**Kick-off: unmanned crop-spraying helicopter**

Growers with small, wet or terraced fields can't bring a tractor in and don't want people walking the rows with knapsack sprayers. They have asked us for a radio-controlled spraying helicopter that one pilot can bring to the field, fill and fly. We expect to sell 100 a year.

What it must do:
- Carry 4.5 L (4.5 kg) of water-based spray and empty the tank in 7 minutes or less.
- Have its outermost spray outlets at least 1.7 m apart.
- Hover with a full tank at 35 °C and 500 m altitude, with at least 15 % of its power in hand.
- Fly for 20 minutes before refuelling or recharging.
- Keep its trim as the tank empties.
- Weigh no more than 11 kg without spray and fuel, so that one person can lift it.
- Travel in a load space 1.85 m long, 0.5 m wide and 0.75 m high. Rotor blades and spray gear may be folded or taken off.
- Take a level 3 g landing with a full tank.

Safety:
- If the power unit stops in the air, the pilot must still be able to steer the machine down.
- The pilot must be able to stop the power unit by radio, and a helper by hand on the ground.
- If the radio signal is lost, power must drop and spraying must stop.

It will work in dust, spray mist and summer heat, and stand on rough ground. Owners will do their own routine repairs.

This is a mid-priced working tool. Cost matters, but not ahead of safe flight. We are a small workshop that builds radio-controlled aircraft. At this volume we can't pay for injection moulds, and two fitters do all the assembly.

**Design reasoning**

### What a full tank costs in power

I allow 14.8 kg at take-off: about 9.9 kg dry, 4.5 kg of spray, and fuel, hoses and leads. That is 145 N.

A 1.77 m rotor sweeps 2.46 m². Induced speed is √(145 / (2 × 1.225 × 2.46)) = 4.9 m/s, so lifting takes 145 × 4.9 × 1.15 = about 820 W. Blade drag adds about 550 W at 1,450 rpm and the tail about 120 W, so hover needs about 1.49 kW.

Rotor size is a shallow optimum. At the same tip speed and chord, a 1.5 m rotor needs about 60 W more. A 2.0 m one saves about 20 W but wants some 115 mm more boom. I keep 1.77 m, which suits bought 800 mm blades.

### Petrol or battery

Twenty minutes at 1.49 kW is 0.5 kWh, or 3.3 kg of cells at 150 Wh/kg, and a day's work needs a stack of such packs. Petrol for the same flight weighs under 0.4 kg, a saving that outweighs the heavier engine. I choose a bought 35 cc two-stroke of 2.3 kW. After the fan and gears, about 14 N m reaches the rotor drive, or 2.13 kW at 1,450 rpm. Hover uses 70 % of it.

The cylinder sits under a canopy and gets no useful wind in hover, so a 76 mm fan blows through a shroud round its fins.

### Keeping the liquid under the mast

Two side tanks would leave room below, but a 1 L difference between them, 100 mm off centre, rolls the machine with 1 N m. The muffler also needs the left side. One full tank slung under the mast has its centre within about 5 mm of the mast axis. Its floor rises toward the rear, so the last litre lies somewhat ahead of the mast. The flight battery goes far forward to balance the tail.

The tank is rotationally moulded HDPE with a 3 mm wall. The process wants generous radii and closed shapes, so the filler and outlet are opened afterwards. Two roof lugs stop it sliding in its carrier, and a strap with toggle latches holds it up.

### From 10,150 to 1,450 rpm

A 10-tooth steel pinion drives a 70-tooth acetal gear, giving 7:1 in one step. Twelve and 84 teeth would ease the undercut but push the shafts from 50.5 to 60 mm apart. I shift the pinion's profile instead. Tooth force is 14 N m / 43.75 mm = 320 N. Over a 17.5 mm face at module 1.25, with a form factor of 2.25, root stress is 320 × 2.25 / (17.5 × 1.25) = 33 MPa. Acetal runs dry and light, and I treat this gear as a wearing part. How long warm acetal stands that stress isn't shown; its fatigue life has to be worked out before release, to set when the gear is changed.

The engine gives 2.2 N m, and the centrifugal clutch should hold about 5 N m, an estimate to test. A one-way bearing rated at 17 N m sits between main gear and mast, against a 14.4 N m peak. That leaves out the single cylinder's torque pulses, and the clutch could pass 7 × 5 = 35 N m before it slips. The true peak has to be worked out, and a larger bearing fitted if it exceeds the rating. The tail gear is on the mast side of it, so the tail rotor keeps turning when the engine stops.

The mast is hardened 42CrMo4, 12 mm with a 6 mm bore. Cross bolts fix it to hub and drive sleeve. Each shear plane carries 14 N m / 12 mm = 1,170 N, or 93 MPa on the 4 mm plain shank. Rotor lift, 210 N at full power, passes through the sleeve into the lower mast bearing.

### A head that steadies itself

Electronic stabilising would remove the flybar, but the servos would carry all the blade load and a sensor fault could bring the machine down. I use a Bell-Hiller head, in which levers mix swashplate and flybar motion.

A 235 g blade, with its centre taken 485 mm out, pulls 0.235 × 152² × 0.485 = 2.6 kN. A thrust bearing in each grip takes this. Hub and grips are milled or turned from 7075-T6.

I estimate blade torque at up to 2 N m. Through the mixing levers that is about 30 N per pitch link, or 20 N on each of three servos. On a 22 mm horn it needs 0.44 N m, and each servo is rated at 0.9.

A ball in a slotted track keeps the swashplate's lower ring from turning. The slot starts 2 mm below the track's floor, since one that started above it would leave a skin under 0.5 mm at its foot. The thinnest wall is about 1.1 mm.

### Driving and steering the tail

A shaft drive needs a bevel pair at each end. A toothed belt, twisted a quarter turn inside the 25 mm boom, needs two equal pulleys. With 961.5 mm between centres and 54 mm round the pulleys, a 1,977 mm belt fits. Two keys draw the boom back to tension it.

At full power the tail rotor itself takes about 1.2 N m of the 14, so it must push (14 − 1.2) N m / 1.01 m = 12.7 N. I estimate 0.35 N m at its servo. One rated at 0.4 would leave a thin margin, so I fit an equally fast one rated at 2 × 0.35 = 0.7 N m. On its 16 mm horn the estimate is a push of 22 N. The tail rod would bow between its guides at about 56 N, which only a jammed tail could reach.

### Frames and skins without moulds

The frames are 2 mm 6061-T6 plates, laser-cut and joined by milled bearing blocks and engine plates. The upper pair stands close round the mast's bearings and the lower pair wider round the engine; the large gears turn in the gap between them. Carbon plate would be lighter, but costs more and makes harmful dust when cut. Square laser-cut edges would cut leads and hands, so we round the outlines and openings of all four frames and of the carrier's flat blank to 0.5 mm, before folding and finishing. The model still shows these edges square. Screw and press-nut holes stay as cut. Leads are clipped clear of the edges all the same.

Clamps, supports, fan and fins are sintered PA12, which needs no tool and allows hollow shapes such as the fan's volute. Canopy and boom cover are vacuum-formed in halves that release from simple forms, then routed. The canopy is polycarbonate, with foil above the muffler's hot end.

### Legs that take the landing

The front legs stand 110 mm ahead of the mast and the rear ones 90 mm behind it, so the rear pair takes 55 % of a level landing. At 3 g each rear leg carries 145 × 3 × 0.55 / 2 = 120 N, 131 mm outboard of its bracket: 15.7 N m. The sprayer's weight at the hangers adds about 1.3 N m. The 12.7 × 3 mm crossbar of 7075-T6 has a section modulus of 185 mm³, so its middle span sees about 92 MPa. The net section at the bracket's bolt hole, where the leg's end shares the bending, sees about as much. The hangers wrap round the bar, so it has no hole in its middle span.

One-piece hoops would save joints, but one bent side would scrap the whole hoop. Separate legs slide over the crossbar's ends. They are bent soft, then aged to T6. They hold the tank strap about 73 mm above flat ground. Legs that reached 41 mm less far down would bend the crossbars less, but leave only 32 mm on rough ground.

### Spray, wiring and stopping

A bought diaphragm pump feeds two 0.4 L/min nozzles through check valves that stop dripping. Two inner drops are capped. The 1 L/min pump can't feed four such nozzles at full pressure.

The pump has its own 11.1 V battery. Radio and servos run on 6 V: 12.9 A with every servo stalled, behind a 15 A fuse. The tail servo takes 3.5 A of that through a 5 A lead. A toggle switch and a radio relay can each short the ignition, and the relay also does so if the 6 V supply dies. On signal loss the receiver closes the throttle and its pump channel is set to off. Fuel lines run on the right, away from the muffler, and the left frame is closed beside the fuel tank.

### Building and repairing it

The upper frames close round the gear deck and mast block first. Gears and mast follow, then the engine rises from below, centred by the pinion's nose. Lower frames, tail, head, landing gear with sprayer, tank, exhaust, skins and blades complete it.

Four M4 screws and the pump's signal plug release the landing gear with its carrier. Both large gears come off downward and leave the one-way bearing on, but only once the engine, clutch bell, lower frames, tail drive shaft and the sleeve's cross bolt are out. That is a long job for a wearing part. Changing the belt also takes time, because a bearing block and a tail plate must come off.

### Check against the brief

- **4.5 L:** met; the tank holds about 4.8 L to the brim.
- **Emptying in 7 min:** met on bought ratings; 5.6 min at 0.8 L/min, about 6.2 if the check valves cost 0.05 MPa.
- **Outlets 1.7 m apart:** met, 1.93 m. They lie about 80 mm outside the blade tips, so drift and evenness are to be tested.
- **Hot, high hover:** to be tested. I estimate 79 % of power used. The engine's power and mass are scaled from its size class and need the supplier's confirmation.
- **20 minutes:** to be tested; about 25 min at an estimated 0.9 kg/h. The 3.3 Ah flight battery lasts 20 minutes at a mean of up to 9.9 A; the real draw has to be measured.
- **Steady trim:** to be tested; the full load is centred within about 5 mm of the mast axis, but the last litre lies ahead of it.
- **11 kg dry:** met by adding up the parts, about 9.98 kg with 0.1 kg of leads and hoses. The parts alone are 15 % over my 8.6 kg mass budget, so power is sized for the heavier figure. The 1.02 kg in hand is two thirds of the engine's estimated 1.53 kg, ample for an error there.
- **Load space:** met with the spray arms off, the head turned until the flybar lies fore and aft, and the blades set to flat pitch and folded back; 1.64 m long with the tail blades level, about 0.42 m wide and 0.71 m high, inside the 1.85 × 0.5 × 0.75 m allowed. With the flybar crosswise it would be 0.64 m wide.
- **3 g landing:** to be tested, since nylon tees and clamps share the load path.
- **Engine-off descent, radio and hand stops, signal loss:** provided for, to be tested, except that the hand switch lies about 0.8 m inside the blade tips. A helper can't safely reach it while the rotor turns (item 3).
- **Dust, spray mist and heat:** to be tested; the gears run open. Standing on rough ground is to be tried too, with 73 mm under the strap.
- **Owners' repairs:** missed for the main gear, since replacing it means stripping the lower half of the drive.
- **Cost:** not costed; parts have to be priced and assembly timed before release, which will also show whether two fitters can build 100 a year.

One weak spot remains in the head. The blade thrust bearings run near their static rating, so the reserve they need is missed.

Besides the sums and tests named above, three matters are open. Items 1 and 3 hold up the release and aren't in the model below; item 2 needs an answer:

1. Give the blade grips thrust bearings with a clearly higher static rating, worked out for overspeed as well. The next common size is 24 mm across and doesn't pass the grip's 19.6 mm bore, so the fork, the blade bolt and the spindle's end have to be worked out with it. The grips get thicker and heavier.
2. Ask the growers whether our workshop may change the main gear, as I see no cheap way to make it quick.
3. Add an engine stop that the helper can work from outside the rotor disc.

design.py (build123d, millimetres) builds the pieces and their assembly, and ends with product, the parts list, where each made piece names the folder of its shop programs. Part 1 of 5:

FILE: design.py
"""Radio-controlled crop-spraying helicopter: 35 cc two-stroke, Bell-Hiller flybar head, belt-driven tail, 4.5 L sprayer.

The mast stands on x = y = 0, the nose points to -x and the helicopter's left side is -y.
"""
import math
from bisect import bisect
from functools import cache, wraps
from itertools import accumulate

from build123d import *


X, Y, Z = Vector(1, 0, 0), Vector(0, 1, 0), Vector(0, 0, 1)
SIDES = (-1, 1)
ON_BASE = (Align.CENTER, Align.CENTER, Align.MIN)
PITCH = {2: 0.4, 2.5: 0.45, 3: 0.5, 4: 0.7, 5: 0.8, 6: 1.0, 8: 1.0}
CLEAR = {2: 2.4, 2.5: 2.9, 3: 3.4, 4: 4.5, 5: 5.5, 6: 6.6}
PILOT = 2.3  # for 2.9 mm tapping screws
CLINCH = 4.2  # hole for M3 self-clinching nuts and stand-offs, which are the stainless kind
GROMMET_LIP = 1.5
TIGHT = 0.01  # interference of a ball bearing's seat, N7 or k5
HARD_PRESS = 0.02  # interference of the freewheel's seats, n6; twice as much in its thin aluminium hub, which takes up three quarters of it
PIN_PRESS = 0.02  # interference of a dowel pin
BEARINGS = {"F683": (3, 7, 3), "684": (4, 9, 4), "MR105": (5, 10, 4), "685": (5, 11, 5), "688": (8, 16, 5), "6800": (10, 19, 5),
            "6901": (12, 24, 6), "6805": (25, 37, 7), "CSK15": (15, 35, 11)}
FLANGE_D, FLANGE_T, LEAD_IN = 8.1, 0.8, 0.3  # flange of an F683 bearing; chamfer of every seat

# Gear train, its tail pair of module 1: engine 10,150 rpm, mast 1,450 rpm, tail 6,820 rpm
MAIN_TEETH, PINION_TEETH, TAIL_GEAR_TEETH, TAIL_PINION_TEETH = 70, 10, 80, 17
MAIN_MODULE, PINION_SHIFT, BACKLASH = 1.25, 0.4, 0.1
PINION_TIP_D, PINION_SHANK_D = 15.8, 10.2  # the tips are turned down to keep their land; the hob runs out over the shank
CRANK_X = -MAIN_MODULE * ((MAIN_TEETH + PINION_TEETH) / 2 + PINION_SHIFT)
TAKEOFF_X = (TAIL_GEAR_TEETH + TAIL_PINION_TEETH) / 2
MAST_D, MAST_BORE, MAST_FOOT, MAST_TOP, SLEEVE_BOLT_Z, HUB_BOLT_Z = 12, 6, 405, 620, 413, 612
SLIDE_D, SLIDE_Z = MAST_D - 0.05, 530  # above its collar the mast is ground under size and oiled, for the swash ball and the washout to slide
SLEEVE_Z, TAIL_GEAR_Z, MAIN_GEAR_Z, TAIL_GEAR_W, TAIL_GEAR_WEB, MAIN_GEAR_W = 408, 422, 431, 6, 4.5, 10
TAIL_GEAR_PCD, MAIN_GEAR_PCD, MAIN_FACE = 29, 50, (-1.5, 16)
PINION_Z, PINION_FACE, BELL_Z, BELL_PIN_Z = 408, (21, 39.5), 405.5, 424.5
TAIL_PINION_Z, TAIL_PINION_FACE, TAIL_PINION_PIN_Z = 413, (8, 15.5), 417

PLATE, UPPER_Y, LOWER_Y, FRAME_Z = 2, 26, 42, 288
UPPER_OUT, LOWER_OUT = UPPER_Y + PLATE, LOWER_Y + PLATE
UPPER_FRAME = [(-128, 409), (-92, 409), (-84, 448), (56, 448), (62, 378), (112, 378), (126, 432), (160, 444), (160, 492), (100, 494),
               (82, 501), (81, 521), (62, 531), (46, 531), (30, 521), (-18, 518), (-50, 501), (-102, 498), (-128, 450)]
LOWER_FRAME = [(-178, FRAME_Z), (154, FRAME_Z), (154, 392), (64, 392), (42, 414), (-70, 414), (-88, 424), (-135, 424), (-160, 414),
               (-250, 414), (-290, 372), (-290, 337), (-212, 337), (-178, 312)]
FRAME_WINDOWS = [(-160, -98, 314, 364), (-82, -20, 312, 360), (-132, -9, 379, 404), (-276, -236, 360, 378), (-210, -172, 346, 378)]
FRAME_TIES = [(-120, 416), (-100, 416), (70, 385), (104, 385)]  # upper to lower frame
FUEL_X, FUEL_TIE_Z, FUEL_Z, FUEL_SIZE = (20, 132), (296, 377), 336.5, (118, 74, 66)
FUEL_FILLER, FILLER_NIPPLE, FUEL_WINDOW = (-92, 63, 308), 10, (12, 128, 312, 364)  # on the right side
DECK_Z, DECK_T, DECK_X, DECK_SCREWS = 448, 12, (-65, 61), (-58, -14, 14, 54)
DECK_WINDOWS = [(-38, -17, -7, 7), (17, 39, -8, 8)]
MAST_BLOCK_Z, MAST_BLOCK_T, MAST_BLOCK_SCREWS = 506, 10, (-9, 9)
TAKEOFF_BLOCK_Z, TAKEOFF_BLOCK_T, TAKEOFF_BLOCK_SCREWS = 483, 8, (-7, 7)
RAIL_X, RAIL_SIZE = (-128, 140), (30, 15, 2)
RAIL_HOLES, RAIL_HOLE_D, RAIL_HOLE_Y = range(-65, 46, 22), 16, 16  # lighten the flange between the legs
TRAY_X, TRAY_Z, TRAY_LIP, TRAY_SCREWS, SHEET = (-372, -214), 356, 18, ((-236, 344), (-280, 344)), 1.2
RADIO_BATTERY_X, RADIO_BATTERY, PAD = -387, (69, 44, 43), 3  # five sub-C cells, far forward to balance the tail
TRAY_TONGUE = (-424, TRAY_X[0] + 10, -32, 32)
DECK_LEAD_Y, DECK_LEAD_Z, ALLEY_Z, PUMP_LEAD_X = 20, DECK_Z + DECK_T + 4, 408, -206  # where the leads run
SWITCHES = ((2, 399), (28, 399))  # engine stop, radio
PANEL_SOCKETS, PANEL_HOLE = {"beacon": (37, 383), "charge": (53, 383)}, (11, 6)  # in the right frame, under the canopy's edge
POWER_X = -10  # the receiver's XT30 socket, ahead of the others
# Place, size, and where each lead plugs in
RADIO_UNITS = {"Receiver": ((-320, 0), (32, 54, 16), {"pump": -22.5, "to gyro": -17.5, "left servo": -12.5, "right servo": -7.5, "front servo": -2.5,
                                                      "to cut-off": 2.5, "to governor": 7.5, "switch": 12.5, "beacon": 17.5, "charge": 22.5}),
               "Ignition cut-off": ((-281, 0), (30, 30, 10), {"cut-off": 2.5, "magneto": -7.5}),
               "Gyro": ((-244, -20), (30, 30, 14), {"gyro": 2.5, "tail servo": -10}),
               "Governor": ((-244, 20), (30, 30, 10), {"governor": -12.5, "throttle servo": 6, "speed sensor": 11})}
PLUG, PLUG_LENGTH, PLUG_DEPTH = [(-4, -1.3), (4, -1.3), (4, 0.6), (3.3, 1.3), (-3.3, 1.3), (-4, 0.6)], 14, 7  # JR three-pin servo plug, keyed by its bevels

# Engine: 35 cc, 38.5 bore by 30 stroke, on the mounting faces of the Zenoah PUH class
ENGINE_Z, ENGINE_H, ENGINE_PLATE_T, ENGINE_BOLTS, ENGINE_SIDE_SCREW, ENGINE_EARS, ENGINE_RIB = 299, 69, 8, 31, 42, (44, 18), 11
ENGINE_TOP = ENGINE_Z + ENGINE_H + ENGINE_PLATE_T
PORT_X, PORT_Y, PORT_BOLTS = -129, 33, 17
FAN_HUB_Z, FAN_Z, FAN_PCD, CLUTCH_Z, CLUTCH_R, CLUTCH_T, CLUTCH_BOLTS, MAGNET_R, SENSOR_SCREW = 377, 379, 39, 406, 24, 8, 10.5, 31, 44
SPIGOT_D, SPIGOT_H = 14, PINION_Z - CLUTCH_Z  # centres the clutch on the fan hub
FAN_R, FAN_DISC, FAN_BLADE, FAN_EYE, SHROUD_WALL, SKIRT_Z = 38, 3, 13, 60, 1.5, 322
VOLUTE = [(235, 40), (270, 42), (315, 44.5), (0, 47.5), (45, 52), (90, 57)]  # angle and radius, from the tongue round to the throat
FINS_X, FINS_HALF, FINS_HIGH, FIN_COUNT, FIN_PITCH = -50, 32, 66, 11, 6.5  # from the crankshaft
BARREL_D, HEAD_X = 46.5, FINS_X - FIN_PITCH * (FIN_COUNT - 1)
SHROUD_TOP = FAN_Z + FAN_DISC + FAN_BLADE + 1 + SHROUD_WALL
CLUTCH_GAP = 0.25  # shoes to liner at rest; they close it at about 3,600 rpm
GASKET, HEADER_FLANGE, HEADER_D, KEY_TUBE, STAY_LINER = 0.5, 6, 18, (8, 1), 1.5
SHROUD_SCREW, COIL_X, COIL_Y, COIL_Z, SPARK_PLUG_X = (-145, 389), (-150, -118), 12, 296, -190
THROTTLE_Y, THROTTLE_ARM, THROTTLE_Z = 63, 16, 373
MUFFLER_X, MUFFLER_Y, MUFFLER_Z, MUFFLER_D, STAY_X, STAY_EARS, OUTLET_X = (-156, 146), -85, 346, 62, 122, 38, 134

# Servos: 40 x 20 case, holes at 48 x 10
HORN, TAIL_HORN, SERVO_HOLES = 22, 16, [(x, y) for x in (14, -34) for y in (-5, 5)]
LUG_T, SERVO_LIFT = 2.5, 1.5  # a grommet stands so far out on each face of the lug
HORN_FACES = (13, 16)
BALL_D, BALL_STAND, ROD_END = 5, 4.5, 12  # ball centre above its seat; eye centre to the end of its shank
SWASH_Z, SWASH_DROP, SWASH_R, SWASH_TOP_R = 563, 10, 35, 24
FRONT_SERVO, REAR_SERVO = (-SWASH_R - HORN, 482), (SWASH_R / 2 + HORN, 505)
THROTTLE_SERVO = (-205, THROTTLE_Z + HORN)
GUIDE_X, GUIDE_BALL_D, GUIDE_PIN_D, GUIDE_SCREWS = 36, 7, 3, [(16, -12), (16, 12)]
GUIDE_ROOT, GUIDE_STEM = (GUIDE_PIN_D + PIN_PRESS, 7), (GUIDE_PIN_D - 0.05, 20)  # the guide pin's diameters, and where each ends
KEEPER_PCD, CIRCLIP_GROOVE, CIRCLIP_T = 42, 23.9, 1.2  # three screw heads over the swash bearing's outer ring, a DIN 471 circlip under its inner ring

# Rotor head
ROTOR_D, HUB_Z, FLYBAR_Z, WASHOUT_Z, HOVER_PITCH = 1770, 655, 630, 589, 4
HUB_HALF, HUB_T, NECK_HALF, HUB_FOOT, GUIDE_PINS = 26, 20, 12, 604, [(-8.5, -5), (8.5, 5)]
HUB_SLIT = (1, 17)  # lets the cross bolt pinch the hub on the mast
SPINDLE_D, SPINDLE_HALF, SPINDLE_WASHER, GRIP_BEARING_X, THRUST_SLEEVE = 10, 62, (5.2, 15, 3), 50, (15, 19.4, 1.5)
GRIP_X, GRIP_FLAT, FORK_X, BLADE_BOLT_X, BOLT_SEAT, ARM_SCREWS = (29, 98), 15, 63, 85, 13, (47, 57)
MIXER_X, MIXER_Y, MIXER_LONG, LEVER_T, SHIM = 4, 21, 22, 6, 1
SEESAW, CAGE_IN, CAGE_OUT = (16, 80, 11), (52, 82), (62, 96)
MIXER_SHORT = SEESAW[0] / 2 + BALL_STAND
MIXER_BALL_Y = MIXER_Y + LEVER_T + BALL_STAND
WASHOUT_HALF = 12
FLYBAR_D, FLYBAR_HALF, PADDLE_Y, PADDLE_CHORD, PADDLE_THREAD, PADDLE_NUT = 4, 256, (230, 320), 60, 32, 18
BLADE_CHORD, BLADE_T, ROOT_T, HEEL = 70, 9, 14, 14
FOLD, FLAT_PITCH = 101, -15  # a blade folds either way for carrying, until its root meets the spindle's screw; the servos first lower it to flat pitch

# Tail
BOOM_Z, BOOM_D, BOOM_X, TAIL_X, TAIL_ROTOR_D, TAIL_PITCH = 468, 25, (72, 978), 1010, 296, 5
SOCKET_X, SOCKET_LENGTH, SOCKET_BOLTS = 114, 84, [(x, z) for x in (-36, 36) for z in (-17, 17)]
CASE_X, CASE_BOLTS, CASE_HALF, CASE_PLATE, CASE_TIE = 966, [(x, z) for x in (-8, 8) for z in (-16, 16)], 15, 6, 18
CASE_PEG = 6  # of each tail clamp, in a hole of the boom
KEY_X, KEY_D, KEY_NOSE, KEY_TILT, KEY_SCREW_R, KEY_TRAVEL = 22, 7, 4, 25, 19, (-5, 2)  # the keys that clock the boom and tension the belt
PULLEY_D, PULLEY_TEETH, BELT_W, BELT_T = 16.4, 18, 6, 1.3  # GT3
PULLEY_SCREW, DIMPLE = 8, (3.2, 0.7)  # a set screw's tip sits in a dimple of the shaft
TAIL_HUB_Y, TAIL_BALL, TAIL_LINK, TAIL_BOLT_X, TAIL_ROOT_T, TAIL_SEAT = 62, (11, 12.5), 18, 43, 5, 7
TAIL_JOURNAL, TAIL_FORK = (15, 29), (34, 50)
YOKE_Y = TAIL_HUB_Y + TAIL_BALL[1] * math.sin(math.radians(TAIL_PITCH)) - TAIL_LINK
YOKE_PAD = 10.9
RING_Y = YOKE_Y - 14
ROD_Y, ROD_Z, CRANK_ARM, BRACKET_SCREWS = 3.5, 445, 20, ((-28, -13.5), (-28, -6))
TAIL_SERVO_X, TAIL_THROW, ROD_GUIDE_X = 184, 23, 440
STAB_X, STAB_Z, STAB_PLAN = 676, 465, [(640, 0), (640, 30), (656, 120), (700, 120), (722, 30), (722, 0)]
FIN_X = 900
LOWER_FIN, UPPER_FIN = [(441, 857, 959, 3.5), (273, 972, 1009, 2)], [(488, 864, 947, 3), (526, 899, 946, 2)]  # height, front, back, thickness
STRUT_FOOT, STRUT_HEAD, STRUT_D, STRUT_WALL, EYE_T, EYE_NECK = (147, 46.5, 309), (690, 13, 451), 8, 0.7, 5, 13
COVER_SCREWS, COVER_END = [(176, 468), (668, 456), (916, 464)], 950
CANOPY_POSTS = [(54, 523, UPPER_OUT), (-223, 371, LOWER_OUT)]
BEACON_X, BEACON_HOLE, BEACON_CLIP_Z = -100, 10, 428

# Landing gear
LEG_X, LEG_D, LEG_WALL, LEG_SPLAY, LEG_BEND, LEG_END_Y, LEG_FOOT = (-110, 90), 16, 1.5, 15, 40, 44, 8
SKID_Y, SKID_Z, SKID_D, SKID_WALL, SKID_X, SKID_BEND, SKID_TURN, SKID_TIP = 196, -31.6, 12, 1, (-162, 140), 42, 32, 24
LIFT = 41  # all heights here count from this far above the ground; the finished model is raised by it, to stand on z = 0
CROSSBAR_Z, CROSSBAR_D, CROSSBAR_WALL, CROSSBAR_HALF, BRACKET_Y, BRACKET_Z, HANGER_HALF, HANGER_NUT = 246, 12.7, 3, 90, 65, 257, 6, 18
HANGER_Y = LEG_END_Y - HANGER_HALF - 0.2  # the legs' ends keep the hangers from sliding
SIDE_RAIL_UP, SIDE_RAIL_GAP, TEE_SCREW = 137, 9, 20

# Sprayer
CARRIER_X, CARRIER_HALF, CARRIER_Z, LADDER_T = (-120, 100), 75, (151, 200), 3
CARRIER_WINDOW, CARRIER_BRIM = (-90, -40, 172, 190), 14
STRAP_X, LATCH_Z = -14, (166, 178)
FILLER_X, FILLER_D, FILLER_TOP, FILLER_NECK, DRAIN_Z = 154, 50, 154, 11, 92
TANK_LUG, LUG_TOP, LUG_EDGE, TRIM_HALF = (24, 44), 162, 6, 2.2  # two lugs on the roof stand just inside the carrier's ends
DRAIN_D, ELBOW, HOSE_D, HOSE_GRIP, VALVE_NOSE = 16, 10, 8, 10, 24  # push-in sockets for 8 x 6 hose
PUMP_X, PUMP_SCREWS = -70, [(x, y) for x in (-16, 16) for y in (-24, 24)]
PUMP_BATTERY_X, PUMP_BATTERY = -22, (34, 104, 22)
XT30, XT30_GRIP = [(-5.1, -2.6), (3.6, -2.6), (5.1, -1), (5.1, 1), (3.6, 2.6), (-5.1, 2.6)], 8  # keyed battery plug
BOX_X, BOX_SIZE, BOX_SCREWS, BOARD_SIZE, BOARD_HOLES, STANDOFF, BOX_SEAM = 58, (46, 108, 34), 50, (36, 80, 1.6), 35, 6, 19
BOARD_PLUGS, PLUG_PITCH, BOX_LEAD_Z, LEAD_HOLE = {"battery": (-10.5, 28), "pump": (10.5, 28), "signal": (-10.5, -28)}, 3.96, 6, (16, 44)
PLUG_LOOP, BATTERY_PLUG_Z = 23, 18  # the leads turn so far above the board, over JST VH plugs that stand 16.5 high
SPRAY_X, SPRAY_Z, SPRAY_BRACKET_Y, CENTRE_TUBE_HALF = -135, 157, 62, 192
ARM_SOCKET_Y, VALVE_Y, ARM_Y, DROP_Y, NOZZLE_THREAD = (172, 255), 205, (230, 925), 400, 9
VALVE_SEAT, VALVE_PORT = 7.5, 20  # the spot face, from the arm's axis, is as wide as the valve's seal; the hose enters so far below it
VALVE_HOSE_Z = SPRAY_Z - VALVE_SEAT - VALVE_PORT
ARM_D, ARM_WALL, ARM_BEND, ARM_TURN, ARM_TIP = 10, 1.5, 25, 60, 18


# ---------------------------------------------------------------- skins
# Rows: x, half width, bottom, top, height of the widest line, fullness above and below it, narrowing above the shoulder
CANOPY = [(-484, 5, 356, 366, 361, 2, 2, 0), (-476, 13, 350, 375, 361, 2, 2, 0), (-455, 27, 340, 392, 363, 2, 2, 0),
          (-400, 52, 321, 433, 368, 2.1, 2.1, 0), (-334, 71, 304, 473, 374, 2.2, 2.3, 0), (-262, 84, 294, 509, 380, 2.3, 2.6, 0),
          (-200, 90, 290, 534, 388, 2.5, 2.9, 0.04), (-150, 91, 289, 554, 400, 2.9, 3, 0.14), (-105, 89, 289, 568, 412, 3.4, 3, 0.22),
          (-10, 81, 289, 567, 425, 4.2, 3, 0.24), (115, 67, 289, 557, 435, 4.8, 3, 0.22)]
SHOULDER = (478, 522)  # heights between which the canopy narrows to the mast fairing
COVER = [(50, 59, 394, 514, 456, 3.2, 3.2, 0), (130, 57, 398, 512, 456, 3.1, 3.1, 0), (240, 51, 405, 508, 457, 3, 3, 0),
         (460, 41, 419, 501, 460, 2.8, 2.8, 0), (680, 31, 431, 495, 463, 2.6, 2.6, 0), (860, 26, 435, 492, 464, 2.5, 2.5, 0),
         (965, 25, 437, 491, 464, 2.5, 2.5, 0)]
TANK = [(-146, 31, 78, 120, 100, 2.6, 2.6, 0), (-143, 54, 60, 134, 102, 3, 2.8, 0), (-135, 73, 47, 145, 106, 3.6, 3, 0),
        (-117, 86, 37, 150, 110, 4.5, 3.2, 0), (-60, 92, 33, 150, 110, 4.5, 3.2, 0), (40, 92, 33, 150, 110, 4.5, 3.2, 0),
        (100, 83, 46, 150, 114, 4.5, 3, 0), (138, 65, 67, 150, 121, 4, 2.7, 0), (168, 47, 94, 148, 126, 3.6, 2.4, 0),
        (186, 29, 112, 144, 129, 3, 2.2, 0), (192, 14, 122, 138, 130, 2.2, 2, 0)]
CANOPY_WALL, COVER_WALL, SCREEN_WALL, TANK_WALL, BOND = 0.9, 1.0, 0.9, 3.0, 0.2
CANOPY_SHEET = 1.2  # before forming
# Side view of the canopy's edge: down the back, forward over the muffler, down to the keel
CANOPY_BACK = [(56, 601), (100, 509), (66, 421)]
CANOPY_ARCH = [(66, 421), (-5, 416), (-84, 407), (-146, 396), (-171, 383), (-181, 356)]
CANOPY_CHIN = (-197, 257)
MAST_OPENING = [(-80, 600), (-50, 555), (120, 554), (120, 600)]
SCREEN_SILL = [(-462, 398), (-420, 388), (-345, 383), (-255, 393), (-182, 418), (-140, 455), (-112, 488)]
SCREEN_BROW = [(-112, 488), (-160, 503), (-200, 524), (-222, 548)]
SCREEN_LAP = 7
# Bonded inside the canopy: tapes over the seam (x, y and z from and to), and foil above the muffler's hot end
LININGS, LINING_T = {"Keel tape": (-450, -194, -10, 10, 280, 352), "Crown tape": (-196, -108, -10, 10, 520, 580), "Heat foil": (-205, -70, -100, -60, 335, 430)}, 0.3


def half_section(row, count):
    """Points at even steps on one side of a row, from keel to crown."""
    x, half, bottom, top, mid, above, below, narrow = row
    fine = []
    for k in range(401):
        turn = math.pi * (k / 400 - 0.5)
        power, high = (2 / above, top - mid) if turn > 0 else (2 / below, bottom - mid)
        z = mid + high * abs(math.sin(turn)) ** power
        t = min(max((z - SHOULDER[0]) / (SHOULDER[1] - SHOULDER[0]), 0), 1)
        fine.append((x, half * math.cos(turn) ** power * (1 - narrow * t * t * (3 - 2 * t)) * (0 < k < 400), z))
    run = [0, *accumulate(map(math.dist, fine, fine[1:]))]
    spots = [(bisect(run, s := run[-1] * k / count) - 1, s) for k in range(1, count)]
    between = [[a + (b - a) * (s - run[i]) / (run[i + 1] - run[i]) for a, b in zip(fine[i], fine[i + 1])] for i, s in spots]
    return [Vector(*point) for point in (fine[0], *between, fine[-1])]


def even_rows(rows, count):
    """Rows at even steps on curves that pass through the given ones without overshoot."""
    steps = [math.hypot(b[0] - a[0], max(abs(v - u) for u, v in zip(a[1:4], b[1:4]))) for a, b in zip(rows, rows[1:])]
    rates = [[(v - u) / h for u, v in zip(a, b)] for a, b, h in zip(rows, rows[1:], steps)]
    slopes = [rates[0], *([2 * p * q / (p + q) if p * q > 0 else 0 for p, q in zip(a, b)] for a, b in zip(rates, rates[1:])), rates[-1]]
    out = []
    for i in range(count):
        s, k = i * sum(steps) / (count - 1), 0
        while k < len(steps) - 1 and s > steps[k]:
            s, k = s - steps[k], k + 1
        t, h = s / steps[k], steps[k]
        out.append([(1 + 2 * t) * (1 - t) ** 2 * a + t * (1 - t) ** 2 * h * p + t * t * (3 - 2 * t) * b + t * t * (t - 1) * h * q
                    for a, b, p, q in zip(rows[k], rows[k + 1], slopes[k], slopes[k + 1])])
    return out


@cache
def lofted(rows, inset, stations, count):
    grid = [half_section(row, count) for row in even_rows(rows, stations)]
    wires = []
    for i, line in enumerate(grid):
        points = []
        for j, p in enumerate(line):
            around = line[j + 1] - line[j - 1] if 0 < j < count else Vector(0, -1 if j else 1, 0)
            along = grid[min(i + 1, stations - 1)][j] - grid[max(i - 1, 0)][j]
            q = p + along.cross(around).normalized() * inset
            points.append(Vector(p.X + (-inset if i else inset), q.Y, q.Z) if i in (0, stations - 1) else q)
        ring = points + [Vector(p.X, -p.Y, p.Z) for p in points[-2:0:-1]]
        wires.append(Wire([Edge.make_spline(ring[3:] + ring[:3], periodic=True, parameters=list(range(2 * count + 1)))]))
    return Solid.make_loft(wires)


def hull(rows, inset=0.0):
    """The smooth body through the rows, or the body that lies `inset` inside it."""
    stations, count = (10, 12) if rows is COVER else (30, 18)
    return lofted(tuple(rows), inset, stations, count)


def canopy_trim():
    """Side view of what is routed off behind and under the canopy."""
    with BuildSketch(Plane.XZ) as trim:
        with BuildLine():
            Polyline(*CANOPY_BACK)
            Spline(*CANOPY_ARCH)
            Polyline(CANOPY_ARCH[-1], CANOPY_CHIN, (140, CANOPY_CHIN[1]), (140, CANOPY_BACK[0][1]), CANOPY_BACK[0])
        make_face()
    return trim.sketch


def screen_outline(lap=0):
    """Side view of the windscreen, or of the opening that it overlaps."""
    corner = (SCREEN_SILL[-1][0] - 1.8 * lap, SCREEN_SILL[-1][1] - 0.5 * lap)
    sill = [(x - lap * k / 7, z + lap * (1 - k / 14)) for k, (x, z) in enumerate(SCREEN_SILL[:-1])]
    brow = [(x - 0.6 * lap, z - 0.8 * lap) for x, z in SCREEN_BROW[1:]]
    with BuildSketch(Plane.XZ) as view:
        with BuildLine():
            Spline(*sill, corner)
            Spline(corner, *brow)
            Polyline(brow[-1], (sill[0][0], brow[-1][1]), sill[0])
        make_face()
        fillet(view.vertices().sort_by(Axis.X)[-1], ROUTER_R if lap else 3)
    return view.sketch


@cache
def on_skin(name, x, z):
    """The point of the left outer skin at x and z, and its outward normal."""
    face = hull({"canopy": CANOPY, "cover": COVER}[name]).faces().filter_by(GeomType.BSPLINE)[0]
    point, normal = min(face.find_intersection_points(Axis((x, -200, z), Y)), key=lambda hit: hit[0].Y)
    return point, normal if normal.Y < 0 else -normal


# ---------------------------------------------------------------- features
HOLES, TURNS = [], []


def piece(build):
    """Builds a piece once, and keeps with it its turned outlines and the table of its drilled, reamed and tapped holes."""
    @cache
    @wraps(build)
    def built(*sizes):
        part = build(*sizes)
        part.holes, part.turns = HOLES[:], TURNS[:]
        del HOLES[:], TURNS[:]
        return part
    return built


def at(point, z=Z, x=None):
    return Location(Plane(Vector(point), x_dir=x, z_dir=z))


def sided(point, side):
    """A point or direction of the left side, taken to the given side."""
    return Vector(point.X, -side * point.Y, point.Z)


def circle_of(diameter, count, z, start=0):
    return [Vector(diameter / 2, 0, z).rotate(Axis.Z, start + 360 * k / count) for k in range(count)]


def outline(points, plane=Plane.XY, radius=0):
    with BuildSketch(plane) as sketch:
        with BuildLine():
            Polyline(*points, close=True)
        make_face()
        if radius:
            fillet(sketch.vertices(), radius)
    return sketch.sketch


def turn(points, axis=Axis.Z, mode=Mode.ADD):
    """Revolves (radius, length) points about Z, or about X."""
    plane = Plane.XZ if axis == Axis.Z else Plane.YX
    revolve(outline(points, plane), axis, mode=mode)
    TURNS.append((points, "Z" if axis == Axis.Z else "X", mode))


def prism(points, plane, low, high, radius=0, mode=Mode.ADD):
    extrude(outline(points, plane.offset(low), radius), high - low, dir=plane.z_dir, mode=mode)


def oblong(u0, u1, v0, v1):
    return [(u0, v0), (u1, v0), (u1, v1), (u0, v1)]


def block(x0, x1, y0, y1, z0, z1, radius=0, mode=Mode.ADD):
    prism(oblong(x0, x1, y0, y1), Plane.XY, z0, z1, radius, mode)


def boss(points, way, d, length, mode=Mode.ADD):
    with Locations(*[at(p, way) for p in points]):
        Cylinder(d / 2, length, align=ON_BASE, mode=mode)


def hole(points, way, steps, **entry):
    with BuildPart(mode=Mode.PRIVATE) as cutter:
        revolve(outline([(0, 0), *steps], Plane.XZ), Axis.Z)
    with Locations(*[at(p, way) for p in points]):
        add(cutter.part, mode=Mode.SUBTRACT)
    HOLES.extend({"at": tuple(Vector(p)), "along": tuple(Vector(way).normalized()), **entry} for p in points)


def drill(points, way, d, depth, flat=False):
    hole(points, way, [(d / 2, 0), (d / 2, depth), (0, depth + 0.3 * d * (not flat))], d=d, depth=depth, flat=flat)


def ream(points, way, d, depth):
    core = round(d - 0.2, 1)
    hole(points, way, [(d / 2, 0), (d / 2, depth), (core / 2, depth), (0, depth + 0.3 * core)], d=core, depth=depth, ream=d)


def tap(points, way, d, depth, run_on=None):
    core = d - PITCH[d]
    deep = depth + (2 * PITCH[d] if run_on is None else run_on)
    hole(points, way, [(d / 2, 0), (d / 2, depth), (core / 2, depth), (core / 2, deep), (0, deep + 0.3 * core)],
         d=core, depth=deep, tap=d, tap_depth=depth, pitch=PITCH[d])


def flanged_seats(centre, axis, width):
    """A bore for two F683 bearings; each is pressed in from its own side until its flange stops in a recess."""
    d, depth = BEARINGS["F683"][1] - TIGHT, width - 2 * FLANGE_T
    for way in (axis, -axis):
        drill([Vector(centre) - way * width / 2], way, FLANGE_D + 0.4, FLANGE_T, flat=True)
    ream([Vector(centre) + axis * depth / 2], -axis, d, depth + FLANGE_T + 1)
    for way in (axis, -axis):
        hole([Vector(centre) - way * depth / 2], way, [(d / 2 + LEAD_IN, 0), (d / 2 - LEAD_IN, 2 * LEAD_IN), (0, 2 * LEAD_IN)], d=round(d - 0.2, 1), depth=1, countersink=d + 2 * LEAD_IN)


def bar(d, z0, z1, edge=0.3):
    """Outline of a round bar with chamfered ends."""
    return [(0, z0), (d / 2 - edge, z0), (d / 2, z0 + edge), (d / 2, z1 - edge), (d / 2 - edge, z1), (0, z1)]


def gear_outline(teeth, module=1, shift=0.0, tip_d=None):
    """Involute spur gear of 20 degrees, with a tooth on +x."""
    pressure, pitch_r = math.radians(20), module * teeth / 2
    base_r, root_r = pitch_r * math.cos(pressure), pitch_r + module * (shift - 1.25)
    tip_r = tip_d / 2 if tip_d else pitch_r + module * (shift + 1)
    half = (math.pi / 2 + 2 * shift * math.tan(pressure) - BACKLASH / module) / teeth + math.tan(pressure) - pressure

    def flank(r, side, k):
        roll = math.acos(min(base_r / r, 1))
        angle = 2 * math.pi * k / teeth + side * (half - math.tan(roll) + roll)
        return (r * math.cos(angle), r * math.sin(angle))

    edges = []
    for k in range(teeth):
        edges += [Edge.make_three_point_arc(*(flank(r, side, k) for r in (root_r, (root_r + tip_r) / 2, tip_r))) for side in SIDES]
        edges += [Edge.make_line(flank(tip_r, -1, k), flank(tip_r, 1, k)), Edge.make_line(flank(root_r, 1, k), flank(root_r, -1, k + 1))]
    return Face(Wire(edges))


def aerofoil(plane, chord, thickness, nose, edge=1.0):
    """Symmetric four-digit section with its leading edge at -nose and a blunt trailing edge."""
    stations = (1, 0.8, 0.6, 0.42, 0.28, 0.16, 0.07, 0.02)
    upper = [(chord * u - nose, 5 * thickness * (0.2969 * u ** 0.5 - 0.126 * u - 0.3516 * u ** 2 + 0.2843 * u ** 3 - 0.1036 * u ** 4) + u * edge / 2) for u in stations]
    with BuildSketch(plane) as section:
        with BuildLine():
            skin = Spline(*upper, (-nose, 0), *[(u, -v) for u, v in upper[::-1]])
            Line(skin @ 1, skin @ 0)
        make_face()
    return section.sketch


def bent_tube(d, wall, first, radius, angle, last):
    """Tube from the origin along +x, bent once toward +z."""
    with BuildLine(Plane.XZ, mode=Mode.PRIVATE) as path:
        Line((0, 0), (first, 0))
        bend = JernArc((first, 0), (1, 0), radius, angle)
        PolarLine(bend @ 1, last, angle)
    with BuildSketch(Plane.YZ, mode=Mode.PRIVATE) as section:
        Circle(d / 2)
        Circle(d / 2 - wall, mode=Mode.SUBTRACT)
    sweep(section.sketch, path.wire())


# ---------------------------------------------------------------- standard parts
CAP_HEADS = {2: (3.8, 1.5), 2.5: (4.5, 2), 3: (5.5, 2.5), 4: (7, 3), 5: (8.5, 4), 6: (10, 5)}  # ISO 4762: head, key
BUTTON_HEADS = {2.5: (4.7, 1.4, 1.5), 3: (5.7, 1.65, 2), 4: (7.6, 2.2, 2.5)}  # ISO 7380: head, height, key
LOCK_NUTS = {3: (5.5, 2.4, 4), 4: (7, 3.2, 5), 5: (8, 4.7, 6.2)}  # ISO 10511: flats, hexagon, height


def hexagon(flats):
    return [(p.X, p.Y) for p in circle_of(flats / math.cos(math.pi / 6), 6, 0)]


def shank(d, length):
    return [(0, -length), (0.38 * d, -length), (d / 2, 0.12 * d - length), (d / 2, 0)]


@piece
def make_cap_screw(d, length):
    head, key = CAP_HEADS[d]
    with BuildPart() as p:
        turn([*shank(d, length), (head / 2, 0), (head / 2, 0.9 * d), (0.455 * head, d), (0, d)])
        prism(hexagon(key), Plane.XY, 0.45 * d, d, mode=Mode.SUBTRACT)
    return p.part


@piece
def make_button_screw(d, length):
    head, high, key = BUTTON_HEADS[d]
    with BuildPart() as p:
        turn([*shank(d, length), (head / 2, 0), (head / 2, 0.15 * high), (0.455 * head, 0.4 * high), (0.22 * head, high), (0, high)])
        prism(hexagon(key), Plane.XY, 0.4 * high, high, mode=Mode.SUBTRACT)
    return p.part


@piece
def make_flanged_screw(d, length, flange):
    """Button head with its washer in one, ISO 7380-2."""
    with BuildPart() as p:
        turn([*shank(d, length), (flange / 2, 0), (flange / 2, 0.2 * d), (0.85 * d, 0.22 * d), (0.45 * d, 0.55 * d), (0, 0.55 * d)])
        prism(hexagon(2 if d > 2.5 else 1.5), Plane.XY, 0.2 * d, d, mode=Mode.SUBTRACT)
    return p.part


@piece
def make_set_screw(d, length):
    with BuildPart() as p:
        turn([*shank(d, length), (0, 0)])
        prism(hexagon(d / 2), Plane.XY, -0.39 * length, 0, mode=Mode.SUBTRACT)
    return p.part


@piece
def make_tapping_screw(d, length):
    with BuildPart() as p:
        turn([(0, -length), (0.1 * d, -length), (d / 2, 0.8 * d - length), (d / 2, 0), (0.95 * d, 0), (0.95 * d, 0.48 * d), (0.63 * d, 0.83 * d), (0, 0.83 * d)])
        for x, y in ((d / 2, d / 8), (d / 8, d / 2)):
            block(-x, x, -y, y, 0.4 * d, d, mode=Mode.SUBTRACT)
    return p.part


@piece
def make_shoulder_screw(d, shoulder, thread, rim=1):
    r = (d + 0.96) / 2
    with BuildPart() as p:
        turn([*shank(d, thread), (r, 0), (r, shoulder), (r + rim, shoulder), (r + rim, shoulder + 2), (0, shoulder + 2)])
        prism(hexagon(2), Plane.XY, shoulder + 0.6, shoulder + 2, mode=Mode.SUBTRACT)
    return p.part


@piece
def make_lock_nut(d):
    flats, body, high = LOCK_NUTS[d]
    with BuildPart() as p:
        prism(hexagon(flats), Plane.XY, 0, body)
        turn([(0, body), (0.47 * flats, body), (0.4 * flats, high), (0, high)])
        boss([(0, 0, 0)], Z, d, high, Mode.SUBTRACT)
    return p.part


@piece
def make_nut(d, flats, high):
    with BuildPart() as p:
        prism(hexagon(flats), Plane.XY, 0, high)
        boss([(0, 0, 0)], Z, d, high, Mode.SUBTRACT)
    return p.part


@piece
def make_clinch_nut():
    with BuildPart() as p:
        turn([(1.5, -0.9), (CLINCH / 2, -0.9), (CLINCH / 2, 0), (3.15, 0), (3.15, 1.5), (1.5, 1.5)])
    return p.part


@piece
def make_cable_clip():
    with BuildPart() as p:
        prism(oblong(-4, 4, 0, 13.2), Plane.YZ, -4, 4, 0.6)
        prism(oblong(-2.8, 2.8, 1, 12.2), Plane.YZ, -4, 4, mode=Mode.SUBTRACT)
    return p.part


@piece
def make_ring(bore, outside, length):
    with BuildPart() as p:
        turn(oblong(bore / 2, outside / 2, 0, length))
    return p.part


def raceway(size, play):
    bore, outside, width = BEARINGS[size]
    r, ridge = bore / 2 + 0.16 * (outside - bore) + play, 0.08 * (outside - bore)
    return [(r, 0), (r, width / 2 - ridge), (r - ridge, width / 2), (r, width / 2 + ridge), (r, width)]


@piece
def make_inner_ring(size):
    bore, _, width = BEARINGS[size]
    with BuildPart() as p:
        turn([(bore / 2, 0), *raceway(size, 0), (bore / 2, width)])
    return p.part


@piece
def make_outer_ring(size):
    _, outside, width = BEARINGS[size]
    with BuildPart() as p:
        turn([(outside / 2, 0), *raceway(size, 0.06), (outside / 2, width)])
        if size == "F683":
            turn(oblong(outside / 2, FLANGE_D / 2, width - FLANGE_T, width))
    return p.part


@piece
def make_pin(d, length):
    with BuildPart() as p:
        turn(bar(d, 0, length, 0.1 * d if length > d else 0.2))
    return p.part


@piece
def make_threaded_rod(length):
    with BuildPart() as p:
        turn([*shank(2.5, length), (0, 0)])
    return p.part


@piece
def make_grommet(bore, hole_d, outside, groove, head=GROMMET_LIP):
    with BuildPart() as p:
        g, r = groove / 2, outside / 2
        nose, head = ([(hole_d / 2, g), (r, g), (r, g + t / 2), (r - t / 2, g + t), (bore / 2, g + t)] for t in (GROMMET_LIP, head))
        turn([(u, -v) for u, v in nose[::-1]] + head)
    return p.part


@piece
def make_link_ball():
    with BuildPart() as p:
        Sphere(BALL_D / 2)
        turn([(0, -BALL_STAND), (2, -BALL_STAND), (2, -3.8), (1.45, -3), (1.45, 3), (0, 3)])
        boss([(0, 0, -BALL_STAND)], Z, 2, 8, Mode.SUBTRACT)
    return p.part


@piece
def make_rod_end():
    with BuildPart() as p:
        boss([(0, 0, -1.1)], Z, 8, 2.2)
        turn([(0, 3), (1, 3), (2.3, 5), (2.3, ROD_END), (1.25, ROD_END), (1.25, 5), (0, 5)], Axis.X)
        Sphere(BALL_D / 2 + 0.03, mode=Mode.SUBTRACT)
    return p.part


@piece
def make_tail_link():
    with BuildPart() as p:
        boss([(0, 0, -1.1)], Z, 8, 2.2)
        block(3, TAIL_LINK, -2, 2, -1.1, 1.1)
        boss([(TAIL_LINK, 0, -1.5)], Z, 6, 3)
        boss([(TAIL_LINK, 0, -1.5)], Z, 3.05, 3, Mode.SUBTRACT)
        Sphere(BALL_D / 2 + 0.03, mode=Mode.SUBTRACT)
    return p.part


@piece
def make_servo_case():
    """With the rubber grommets and brass eyelets that come in the 4.5 mm holes of its lugs; the screws tighten on the eyelets."""
    feet, high = [(x, y, -SERVO_LIFT) for x, y in SERVO_HOLES], LUG_T + 2 * SERVO_LIFT
    with BuildPart() as p:
        block(-30, 10, -10, 10, -27, 10, 2)
        block(-37, 17, -9, 9, 0, LUG_T, 2)
        boss(feet, Z, 6.6, high)
        boss([(0, 0, 10)], Z, 12, 1.5)
        boss([(0, 0, 4)], Z, 6.1, 8, Mode.SUBTRACT)
        boss(feet, Z, 2.7, high, Mode.SUBTRACT)
    return p.part


@piece
def make_servo_output(horn=HORN):
    low, high = HORN_FACES
    with BuildPart() as p:
        turn([(0, 4.1), (3, 4.1), (3, 11.6), (5, 11.6), (5, high), (0, high)])
        block(0, horn + 3, -2.2, 2.2, low, high, 2)
        boss([(horn, 0, low)], Z, 2, high - low, Mode.SUBTRACT)
    return p.part


@piece
def make_case(length, width, height):
    """A battery pack, or the pad under one."""
    with BuildPart() as p:
        block(-length / 2, length / 2, -width / 2, width / 2, 0, height, 3)
    return p.part


@piece
def make_radio_unit(name):
    """A receiver, cut-off, gyro or governor, with its row of keyed sockets."""
    _, (length, width, height), sockets = RADIO_UNITS[name]
    with BuildPart() as p:
        block(-length / 2, length / 2, -width / 2, width / 2, 0, height, 3)
        for y in sockets.values():
            prism([(u, v + y) for u, v in PLUG], Plane.XY, height - PLUG_DEPTH, height, mode=Mode.SUBTRACT)
        if name == "Receiver":
            prism([(v + POWER_X, u) for u, v in XT30], Plane.XY, height - 6, height, mode=Mode.SUBTRACT)
    return p.part


@piece
def make_servo_plug():
    with BuildPart() as p:
        prism(PLUG, Plane.XY, -PLUG_LENGTH, 0)
    return p.part


@piece
def make_panel_socket():
    x, y = (size / 2 - 0.1 for size in PANEL_HOLE)
    with BuildPart() as p:
        block(-x, x, -y, y, -PLATE - 12, 0, 1)
        block(-x - 1.5, x + 1.5, -y - 2.5, y + 2.5, 0, 1.5, 1)
        prism(PLUG, Plane.XY, 1.5 - PLUG_DEPTH, 1.5, mode=Mode.SUBTRACT)
    return p.part


@piece
def make_battery_strap(width, height):
    with BuildPart() as p:
        prism(oblong(-width / 2 - 1, width / 2 + 1, -1, height + 1), Plane.XZ, -8, 8, 1)
        prism(oblong(-width / 2, width / 2, 0, height), Plane.XZ, -8, 8, mode=Mode.SUBTRACT)
    return p.part


@piece
def make_switch():
    with BuildPart() as p:
        block(-6.5, 6.5, -4, 4, -12, 0)
        turn([(0, 0), (3, 0), (3, 8), (1, 8), (1.5, 17), (0, 17)])
    return p.part


# ---------------------------------------------------------------- frames
def servo_opening(shaft, way):
    """Cut-out and screw holes in a frame, for a servo whose shaft is at the +x end of its case (way = 1) or at the -x end."""
    x, z = shaft
    block(*sorted((x - way * 30.3, x + way * 10.3)), z - 10.3, z + 10.3, 0, PLATE, 1, Mode.SUBTRACT)
    boss([(x + way * u, z + v) for u, v in SERVO_HOLES], Z, CLEAR[2.5], PLATE, Mode.SUBTRACT)


@piece
def make_nut_plate():
    """Bonded behind a frame, so that a servo is changed without a spanner."""
    with BuildPart() as p:
        block(-3, 3, -8, 8, 0, 4, 1)
        tap([(0, y, 4) for _, y in SERVO_HOLES[:2]], -Z, 2.5, 5)
    return p.part


BLOCK_SCREWS = [(x, DECK_Z + DECK_T / 2) for x in DECK_SCREWS] + [(x, MAST_BLOCK_Z + MAST_BLOCK_T / 2) for x in MAST_BLOCK_SCREWS]
TAKEOFF_SCREWS = [(TAKEOFF_X + x, TAKEOFF_BLOCK_Z + TAKEOFF_BLOCK_T / 2) for x in TAKEOFF_BLOCK_SCREWS]
BOOM_BOLTS = [(SOCKET_X + x, BOOM_Z + z) for x, z in SOCKET_BOLTS]
ENGINE_SCREWS = [(CRANK_X + s * ENGINE_SIDE_SCREW, z) for z in (ENGINE_Z - ENGINE_PLATE_T / 2, ENGINE_TOP - ENGINE_PLATE_T / 2) for s in SIDES]
FUEL_TIES = [(x, z) for z in FUEL_TIE_Z for x in FUEL_X]
STAY_SCREWS = [(STAY_X, MUFFLER_Z + s * STAY_EARS) for s in SIDES]
STRUT_TIE = (STRUT_FOOT[0], STRUT_FOOT[2])


@piece
def make_upper_frame():
    with BuildPart() as p:
        prism(UPPER_FRAME, Plane.XY, 0, PLATE, 5)
        block(-36, 24, 466, 488, 0, PLATE, 6, Mode.SUBTRACT)
        block(86, 142, 452, 484, 0, PLATE, 6, Mode.SUBTRACT)
        block(74, 108, 400, 436, 0, PLATE, 8, Mode.SUBTRACT)
        block(-118, -98, 430, 458, 0, PLATE, 8, Mode.SUBTRACT)
        boss([*BLOCK_SCREWS, *TAKEOFF_SCREWS, *BOOM_BOLTS, *FRAME_TIES], Z, CLEAR[3], PLATE, Mode.SUBTRACT)
        boss([CANOPY_POSTS[0][:2]], Z, CLEAR[4], PLATE, Mode.SUBTRACT)
        servo_opening(FRONT_SERVO, 1)
        servo_opening(REAR_SERVO, -1)
    return p.part


@piece
def make_lower_frame(side=-1):
    """The left one is closed beside the fuel tank, which it shields from the muffler; the right one shows the fuel level and carries the switches."""
    with BuildPart() as p:
        prism(LOWER_FRAME, Plane.XY, 0, PLATE, 5)
        for window in FRAME_WINDOWS:
            block(*window, 0, PLATE, 8, Mode.SUBTRACT)
        boss([*FRAME_TIES, *FUEL_TIES, STRUT_TIE, *TRAY_SCREWS, SHROUD_SCREW], Z, CLEAR[3], PLATE, Mode.SUBTRACT)
        boss([*ENGINE_SCREWS, CANOPY_POSTS[1][:2]], Z, CLEAR[4], PLATE, Mode.SUBTRACT)
        servo_opening(THROTTLE_SERVO, 1)
        if side < 0:
            boss(STAY_SCREWS, Z, CLINCH, PLATE, Mode.SUBTRACT)
        else:
            block(*FUEL_WINDOW, 0, PLATE, 12, Mode.SUBTRACT)
            boss(SWITCHES, Z, 6.4, PLATE, Mode.SUBTRACT)
            with BuildSketch():
                with Locations(*PANEL_SOCKETS.values()):
                    RectangleRounded(*PANEL_HOLE, 1)
            extrude(amount=PLATE, mode=Mode.SUBTRACT)
    return p.part


@piece
def make_tie(length):
    """Round spacer, tapped at both ends."""
    with BuildPart() as p:
        turn(bar(7, 0, length))
        tap([(0, 0, 0)], Z, 3, 9)
        tap([(0, 0, length)], -Z, 3, 9)
    return p.part


@piece
def make_spacer(bore, outside, length):
    with BuildPart() as p:
        turn([(bore / 2, 0), *bar(outside, 0, length, 0.2)[1:-1], (bore / 2, length)])
    return p.part


@piece
def make_rail(side):
    wide, high, wall = RAIL_SIZE
    section = [(side * y, z) for y, z in ((0, 0), (wide, 0), (wide, wall), (wall, wall), (wall, high), (0, high))]
    with BuildPart() as p:
        prism(section, Plane.YZ, *RAIL_X)
        drill([(x, 0, z - FRAME_Z) for x, z in ENGINE_SCREWS[:2]], side * Y, CLEAR[4], wall + 1)
        drill([(x, 0, z - FRAME_Z) for x, z in FUEL_TIES[:2]], side * Y, CLEAR[3], wall + 1)
        drill([(x, side * (BRACKET_Y - LOWER_OUT), 0) for x in LEG_X], Z, CLEAR[4], wall + 1)
        drill([(x, side * RAIL_HOLE_Y, 0) for x in RAIL_HOLES], Z, RAIL_HOLE_D, wall + 1)
        if side > 0:
            drill([(FUEL_FILLER[0], FUEL_FILLER[1] - LOWER_OUT, 0)], Z, CLEAR[3], wall + 1)
    return p.part


def side_taps(xs, half, z, d=3, depth=8):
    for side in SIDES:
        tap([(x, side * half, z) for x in xs], -side * Y, d, depth)


def bored_seat(point, way, d, depth, bore, through):
    """Seat with a lead-in and a shoulder; a smaller bore runs on."""
    with BuildPart(mode=Mode.PRIVATE) as cutter:
        revolve(outline([(0, 0), (d / 2 + LEAD_IN, 0), (d / 2, LEAD_IN), (d / 2, depth), (bore / 2, depth), (bore / 2, through), (0, through)], Plane.XZ), Axis.Z)
    with Locations(at(point, way)):
        add(cutter.part, mode=Mode.SUBTRACT)
    HOLES.append({"at": point, "along": tuple(way), "d": bore, "depth": through + 0.5, "seat": d, "seat_depth": depth})


def bearing_seat(point, way, size, count, through, stock=0):
    """Press seat whose shoulder meets the outer ring only; `stock` stays on its diameter for grinding."""
    _, outside, width = BEARINGS[size]
    bored_seat(point, way, outside - TIGHT - stock, width * count, outside - 3, through)

@piece
def make_gear_deck():
    with BuildPart() as p:
        block(*DECK_X, -UPPER_Y, UPPER_Y, 0, DECK_T, 2)
        for x0, x1 in (DECK_SCREWS[:2], DECK_SCREWS[2:]):
            for side in SIDES:
                block(x0 + 5, x1 - 5, *sorted((side * 12, side * 40)), 0, DECK_T, 6, Mode.SUBTRACT)
        for window in DECK_WINDOWS:
            block(*window, 0, DECK_T, 6, Mode.SUBTRACT)
        bearing_seat((CRANK_X, 0, 0), Z, "688", 2, DECK_T)
        bearing_seat((0, 0, 0), Z, "6901", 1, DECK_T)
        bearing_seat((TAKEOFF_X, 0, 0), Z, "685", 1, DECK_T)
        side_taps(DECK_SCREWS, UPPER_Y, DECK_T / 2)
    return p.part


@piece
def make_mast_block():
    with BuildPart() as p:
        block(-16, 20, -UPPER_Y, UPPER_Y, 0, MAST_BLOCK_T, 2)
        bearing_seat((0, 0, MAST_BLOCK_T), -Z, "6901", 1, MAST_BLOCK_T)
        tap([(x, y, MAST_BLOCK_T) for x, y in GUIDE_SCREWS], -Z, 3, 6)
        side_taps(MAST_BLOCK_SCREWS, UPPER_Y, MAST_BLOCK_T / 2)
    return p.part


@piece
def make_takeoff_block():
    with BuildPart() as p:
        block(-12, 12, -UPPER_Y, UPPER_Y, 0, TAKEOFF_BLOCK_T, 2)
        bearing_seat((0, 0, 0), Z, "685", 1, TAKEOFF_BLOCK_T)
        side_taps(TAKEOFF_BLOCK_SCREWS, UPPER_Y, TAKEOFF_BLOCK_T / 2)
    return p.part


@piece
def make_engine_plate(rib=0):
    """The lower plate has a rib on each side of the starter, which stands out under the frame."""
    t = ENGINE_PLATE_T
    with BuildPart() as p:
        block(-49, 49, -LOWER_Y, LOWER_Y, 0, t, 2)
        if rib:
            for side in SIDES:
                block(-37, 37, *sorted((side * (LOWER_Y - 2.5), side * LOWER_Y)), -rib, 0)
        boss([(0, 0, 0)], Z, 72, t, Mode.SUBTRACT)
        drill([(a * ENGINE_BOLTS, b * ENGINE_BOLTS, t) for a in SIDES for b in SIDES], -Z, CLEAR[5], t + 0.5)
        tap([(a * ENGINE_EARS[0], b * ENGINE_EARS[1], t) for a in SIDES for b in SIDES] + [(SENSOR_SCREW, 0, t)], -Z, 3, t + 1)
        side_taps((-ENGINE_SIDE_SCREW, ENGINE_SIDE_SCREW), LOWER_Y, t / 2, 4, 10)
    return p.part


def folded(plane, half, depth, low, high):
    """A sheet with both edges folded down at a radius of one thickness; its top face is z = 0."""
    with BuildSketch(plane.offset(low), mode=Mode.PRIVATE) as section:
        with Locations((0, -depth)):
            RectangleRounded(2 * half, 2 * depth, 2 * SHEET)
            RectangleRounded(2 * (half - SHEET), 2 * (depth - SHEET), SHEET, mode=Mode.SUBTRACT)
            Rectangle(2 * half, depth, align=(Align.CENTER, Align.MAX), mode=Mode.SUBTRACT)
    extrude(section.sketch, high - low, dir=plane.z_dir)


TRAY_SLOTS = [(RADIO_BATTERY_X - 9, RADIO_BATTERY_X + 9, *sorted((s * (RADIO_BATTERY[1] / 2 - 1), s * (RADIO_BATTERY[1] / 2 + 2)))) for s in SIDES]


@piece
def make_radio_tray():
    with BuildPart() as p:
        folded(Plane.YZ, LOWER_Y, TRAY_LIP, *TRAY_X)
        block(*TRAY_TONGUE, -SHEET, 0, 8)
        for slot in TRAY_SLOTS:
            block(*slot, -SHEET, 0, 1, Mode.SUBTRACT)
        boss([(x, -LOWER_Y, z - TRAY_Z) for x, z in TRAY_SCREWS], Y, CLEAR[3], 2 * LOWER_Y, Mode.SUBTRACT)
    return p.part


@piece
def make_fuel_support():
    _, wide, high = FUEL_SIZE
    ties = [z - FUEL_Z for z in FUEL_TIE_Z]
    with BuildPart() as p:
        prism(oblong(-LOWER_Y + 0.2, LOWER_Y - 0.2, ties[0] - 6, ties[1] + 6), Plane.YZ, -5.5, 5.5, 2)
        prism(oblong(-wide / 2 - 0.2, wide / 2 + 0.2, -high / 2, high / 2 + 0.3), Plane.YZ, -3.1, 6, 10, Mode.SUBTRACT)
        prism(oblong(-wide / 2 + 6, wide / 2 - 6, -high / 2 + 6, high / 2 - 6), Plane.YZ, -6, 0, 6, Mode.SUBTRACT)
        for z in ties:
            block(-6, 6, -30, 30, *sorted((z * 0.89, z * 1.2)), mode=Mode.SUBTRACT)
        boss([(0, -LOWER_Y, z) for z in ties], Y, 7.3, 2 * LOWER_Y, Mode.SUBTRACT)
    return p.part


@piece
def make_fuel_tank():
    """Feed, return and vent valve; it is filled through the valve in the feed line."""
    with BuildPart() as p:
        for wall, mode in ((0, Mode.ADD), (1.5, Mode.SUBTRACT)):
            x, y, z = (size / 2 - wall for size in FUEL_SIZE)
            prism(oblong(-y, y, -z, z), Plane.YZ, -x, x, 10 - wall, mode)
        boss([(-FUEL_SIZE[0] / 2, 0, 0)], -X, 24, 5)
        tubes = [(2 - FUEL_SIZE[0] / 2, q.X, q.Y) for q in circle_of(12, 3, 0)]
        boss(tubes, -X, 3, 12)
        boss(tubes[2:], -X, 6, 12)
        boss(tubes, -X, 2, 12, Mode.SUBTRACT)
    return p.part


# ---------------------------------------------------------------- engine and exhaust
PORT = Vector(PORT_X - CRANK_X, 0, MUFFLER_Z - ENGINE_Z)
BORE_Z = 37  # cylinder axis above the lower mounting face


@piece
def make_engine():
    with BuildPart() as p:
        boss([(0, 0, 0)], Z, 68, ENGINE_H)
        for z in (0, ENGINE_H - 10):
            block(-38, 38, -38, 38, z, z + 10, 7)
        boss([(0, 0, BORE_Z)], -X, BARREL_D, -HEAD_X)
        for k in range(FIN_COUNT):
            prism(oblong(-FINS_HALF, FINS_HALF, BORE_Z - FINS_HIGH / 2, BORE_Z + FINS_HIGH / 2), Plane.YZ, FINS_X - 2 - FIN_PITCH * k, FINS_X - FIN_PITCH * k, 8)
        for side in SIDES:
            block(PORT.X - 23, PORT.X + 23, *sorted((side * (PORT_Y - 3), side * PORT_Y)), PORT.Z - 12, PORT.Z + 12)
            boss([PORT + (0, side * PORT_Y, 0)], -side * Y, 17.5, PORT_Y)
            boss([PORT + (s * PORT_BOLTS, side * PORT_Y, 0) for s in SIDES], -side * Y, 8, 13)
        boss([(HEAD_X, 0, BORE_Z)], -X, 16, 14)
        boss([(HEAD_X - 14, 0, BORE_Z)], -X, 20, 24)
        boss([(0, 0, 2)], Z, 15.1, ENGINE_H, Mode.SUBTRACT)
        boss([(0, 0, BORE_Z - 12.1)], Z, 45, 24.2, Mode.SUBTRACT)
        block(*(x - CRANK_X for x in COIL_X), -COIL_Y, COIL_Y, COIL_Z - ENGINE_Z - 5, 12, 3)
        boss([(a * ENGINE_BOLTS, b * ENGINE_BOLTS, z) for a in SIDES for b in SIDES for z in (0, ENGINE_H - 10)], Z, 5, 10, Mode.SUBTRACT)
        for side in SIDES:
            boss([PORT + (0, side * PORT_Y, 0)], -side * Y, 13, 14, Mode.SUBTRACT)
            boss([PORT + (s * PORT_BOLTS, side * PORT_Y, 0) for s in SIDES], -side * Y, 5, 12, Mode.SUBTRACT)
    return p.part


@piece
def make_crankshaft():
    nose = FAN_HUB_Z - ENGINE_Z
    with BuildPart() as p:
        turn([(0, 2.1), (7.5, 2.1), *oblong(7.5, 22, BORE_Z - 12, BORE_Z + 12), (7.5, nose), (4.99, nose), (4.99, nose + 14), (3, nose + 14), (3, nose + 2), (0, nose + 2)])
        block(-5, 5, 4.5, 6, nose + 4, nose + 14, mode=Mode.SUBTRACT)
    return p.part


@piece
def make_recoil_starter():
    ears = [(a * ENGINE_EARS[0], b * ENGINE_EARS[1], -2) for a in SIDES for b in SIDES]
    with BuildPart() as p:
        turn([(0, 7.9), (35.8, 7.9), (35.8, 0), (39, 0), (38, -24), (30, -38), (0, -38)])
        block(-48, 48, -23, 23, -2, 0, 4)
        boss([(0, 36, -20)], Y, 9, 18)
        boss([(-22, 56, -20)], X, 12, 44)
        boss(ears, Z, CLEAR[3], 2, Mode.SUBTRACT)
    return p.part


@piece
def make_carburettor():
    with BuildPart() as p:
        prism(oblong(-23, 23, -12, 12), Plane.XZ, -17, 0, 6)
        prism(oblong(-22, 22, -16, 14), Plane.XZ, -42, -17, 4)
        boss([(0, 42, 0)], Y, 22, 16)
        boss([(x, 30, -16) for x in (-8, 8)], -Z, 3, 7)
        boss([(0, 0, 0)], Y, 13, 58, Mode.SUBTRACT)
        boss([(s * PORT_BOLTS, 0, 0) for s in SIDES], Y, CLEAR[5], 42, Mode.SUBTRACT)
        boss([(0, THROTTLE_Y - PORT_Y, -10)], Z, 4.1, 25, Mode.SUBTRACT)
    return p.part


@piece
def make_air_filter():
    """An oiled foam cup on a rubber neck, which its band clamps on the carburettor's 22 mm mouth."""
    with BuildPart() as p:
        turn([(11, -9), (13, -9), (13, -7.5), (13.8, -7.5), (13.8, -2), (13, -2), (13, 2), (21, 2), (21, 30), (18, 33), (0, 33), (0, 25), (11, 25)])
    return p.part


@piece
def make_fuel_filler():
    """Lies in the feed line; the filling probe, pushed into its capped mouth, opens it to the tank and shuts off the carburettor."""
    foot = FRAME_Z + RAIL_SIZE[2] - FUEL_FILLER[2]
    with BuildPart() as p:
        block(-4.5, 4.5, -4.5, 4.5, foot, 5, 1.5)
        boss([(0, 4, 0)], Y, 8, 11)
        boss([(0, 12, 0)], Y, 11, 6)
        boss([(-FILLER_NIPPLE, 0, 0)], X, 3, 2 * FILLER_NIPPLE)
        boss([(-FILLER_NIPPLE, 0, 0)], X, 2, 2 * FILLER_NIPPLE, Mode.SUBTRACT)
        boss([(0, -2, 0)], Y, 3, 16, Mode.SUBTRACT)
        boss([(0, 0, foot)], Z, 3, 8, Mode.SUBTRACT)
    return p.part


@piece
def make_throttle_lever():
    top = THROTTLE_Z - BALL_STAND - MUFFLER_Z
    with BuildPart() as p:
        boss([(0, 0, -9.9)], Z, 4, top + 9.9)
        boss([(-0.3, -0.3, 0)], (1, 1, 0), 12.6, 0.8)
        boss([(0, 0, 14.1)], Z, 8, top - 14.1)
        block(-3, 3, 0, THROTTLE_ARM + 3, top - 3, top, 2.5)
        boss([(0, THROTTLE_ARM, top - 3)], Z, 2, 3, Mode.SUBTRACT)
    return p.part


@piece
def make_hall_sensor():
    with BuildPart() as p:
        block(MAGNET_R - 4, SENSOR_SCREW + 4, -4.5, 4.5, 0, 2, 2)
        boss([(SENSOR_SCREW, 0, 0)], Z, CLEAR[3], 2, Mode.SUBTRACT)
    return p.part
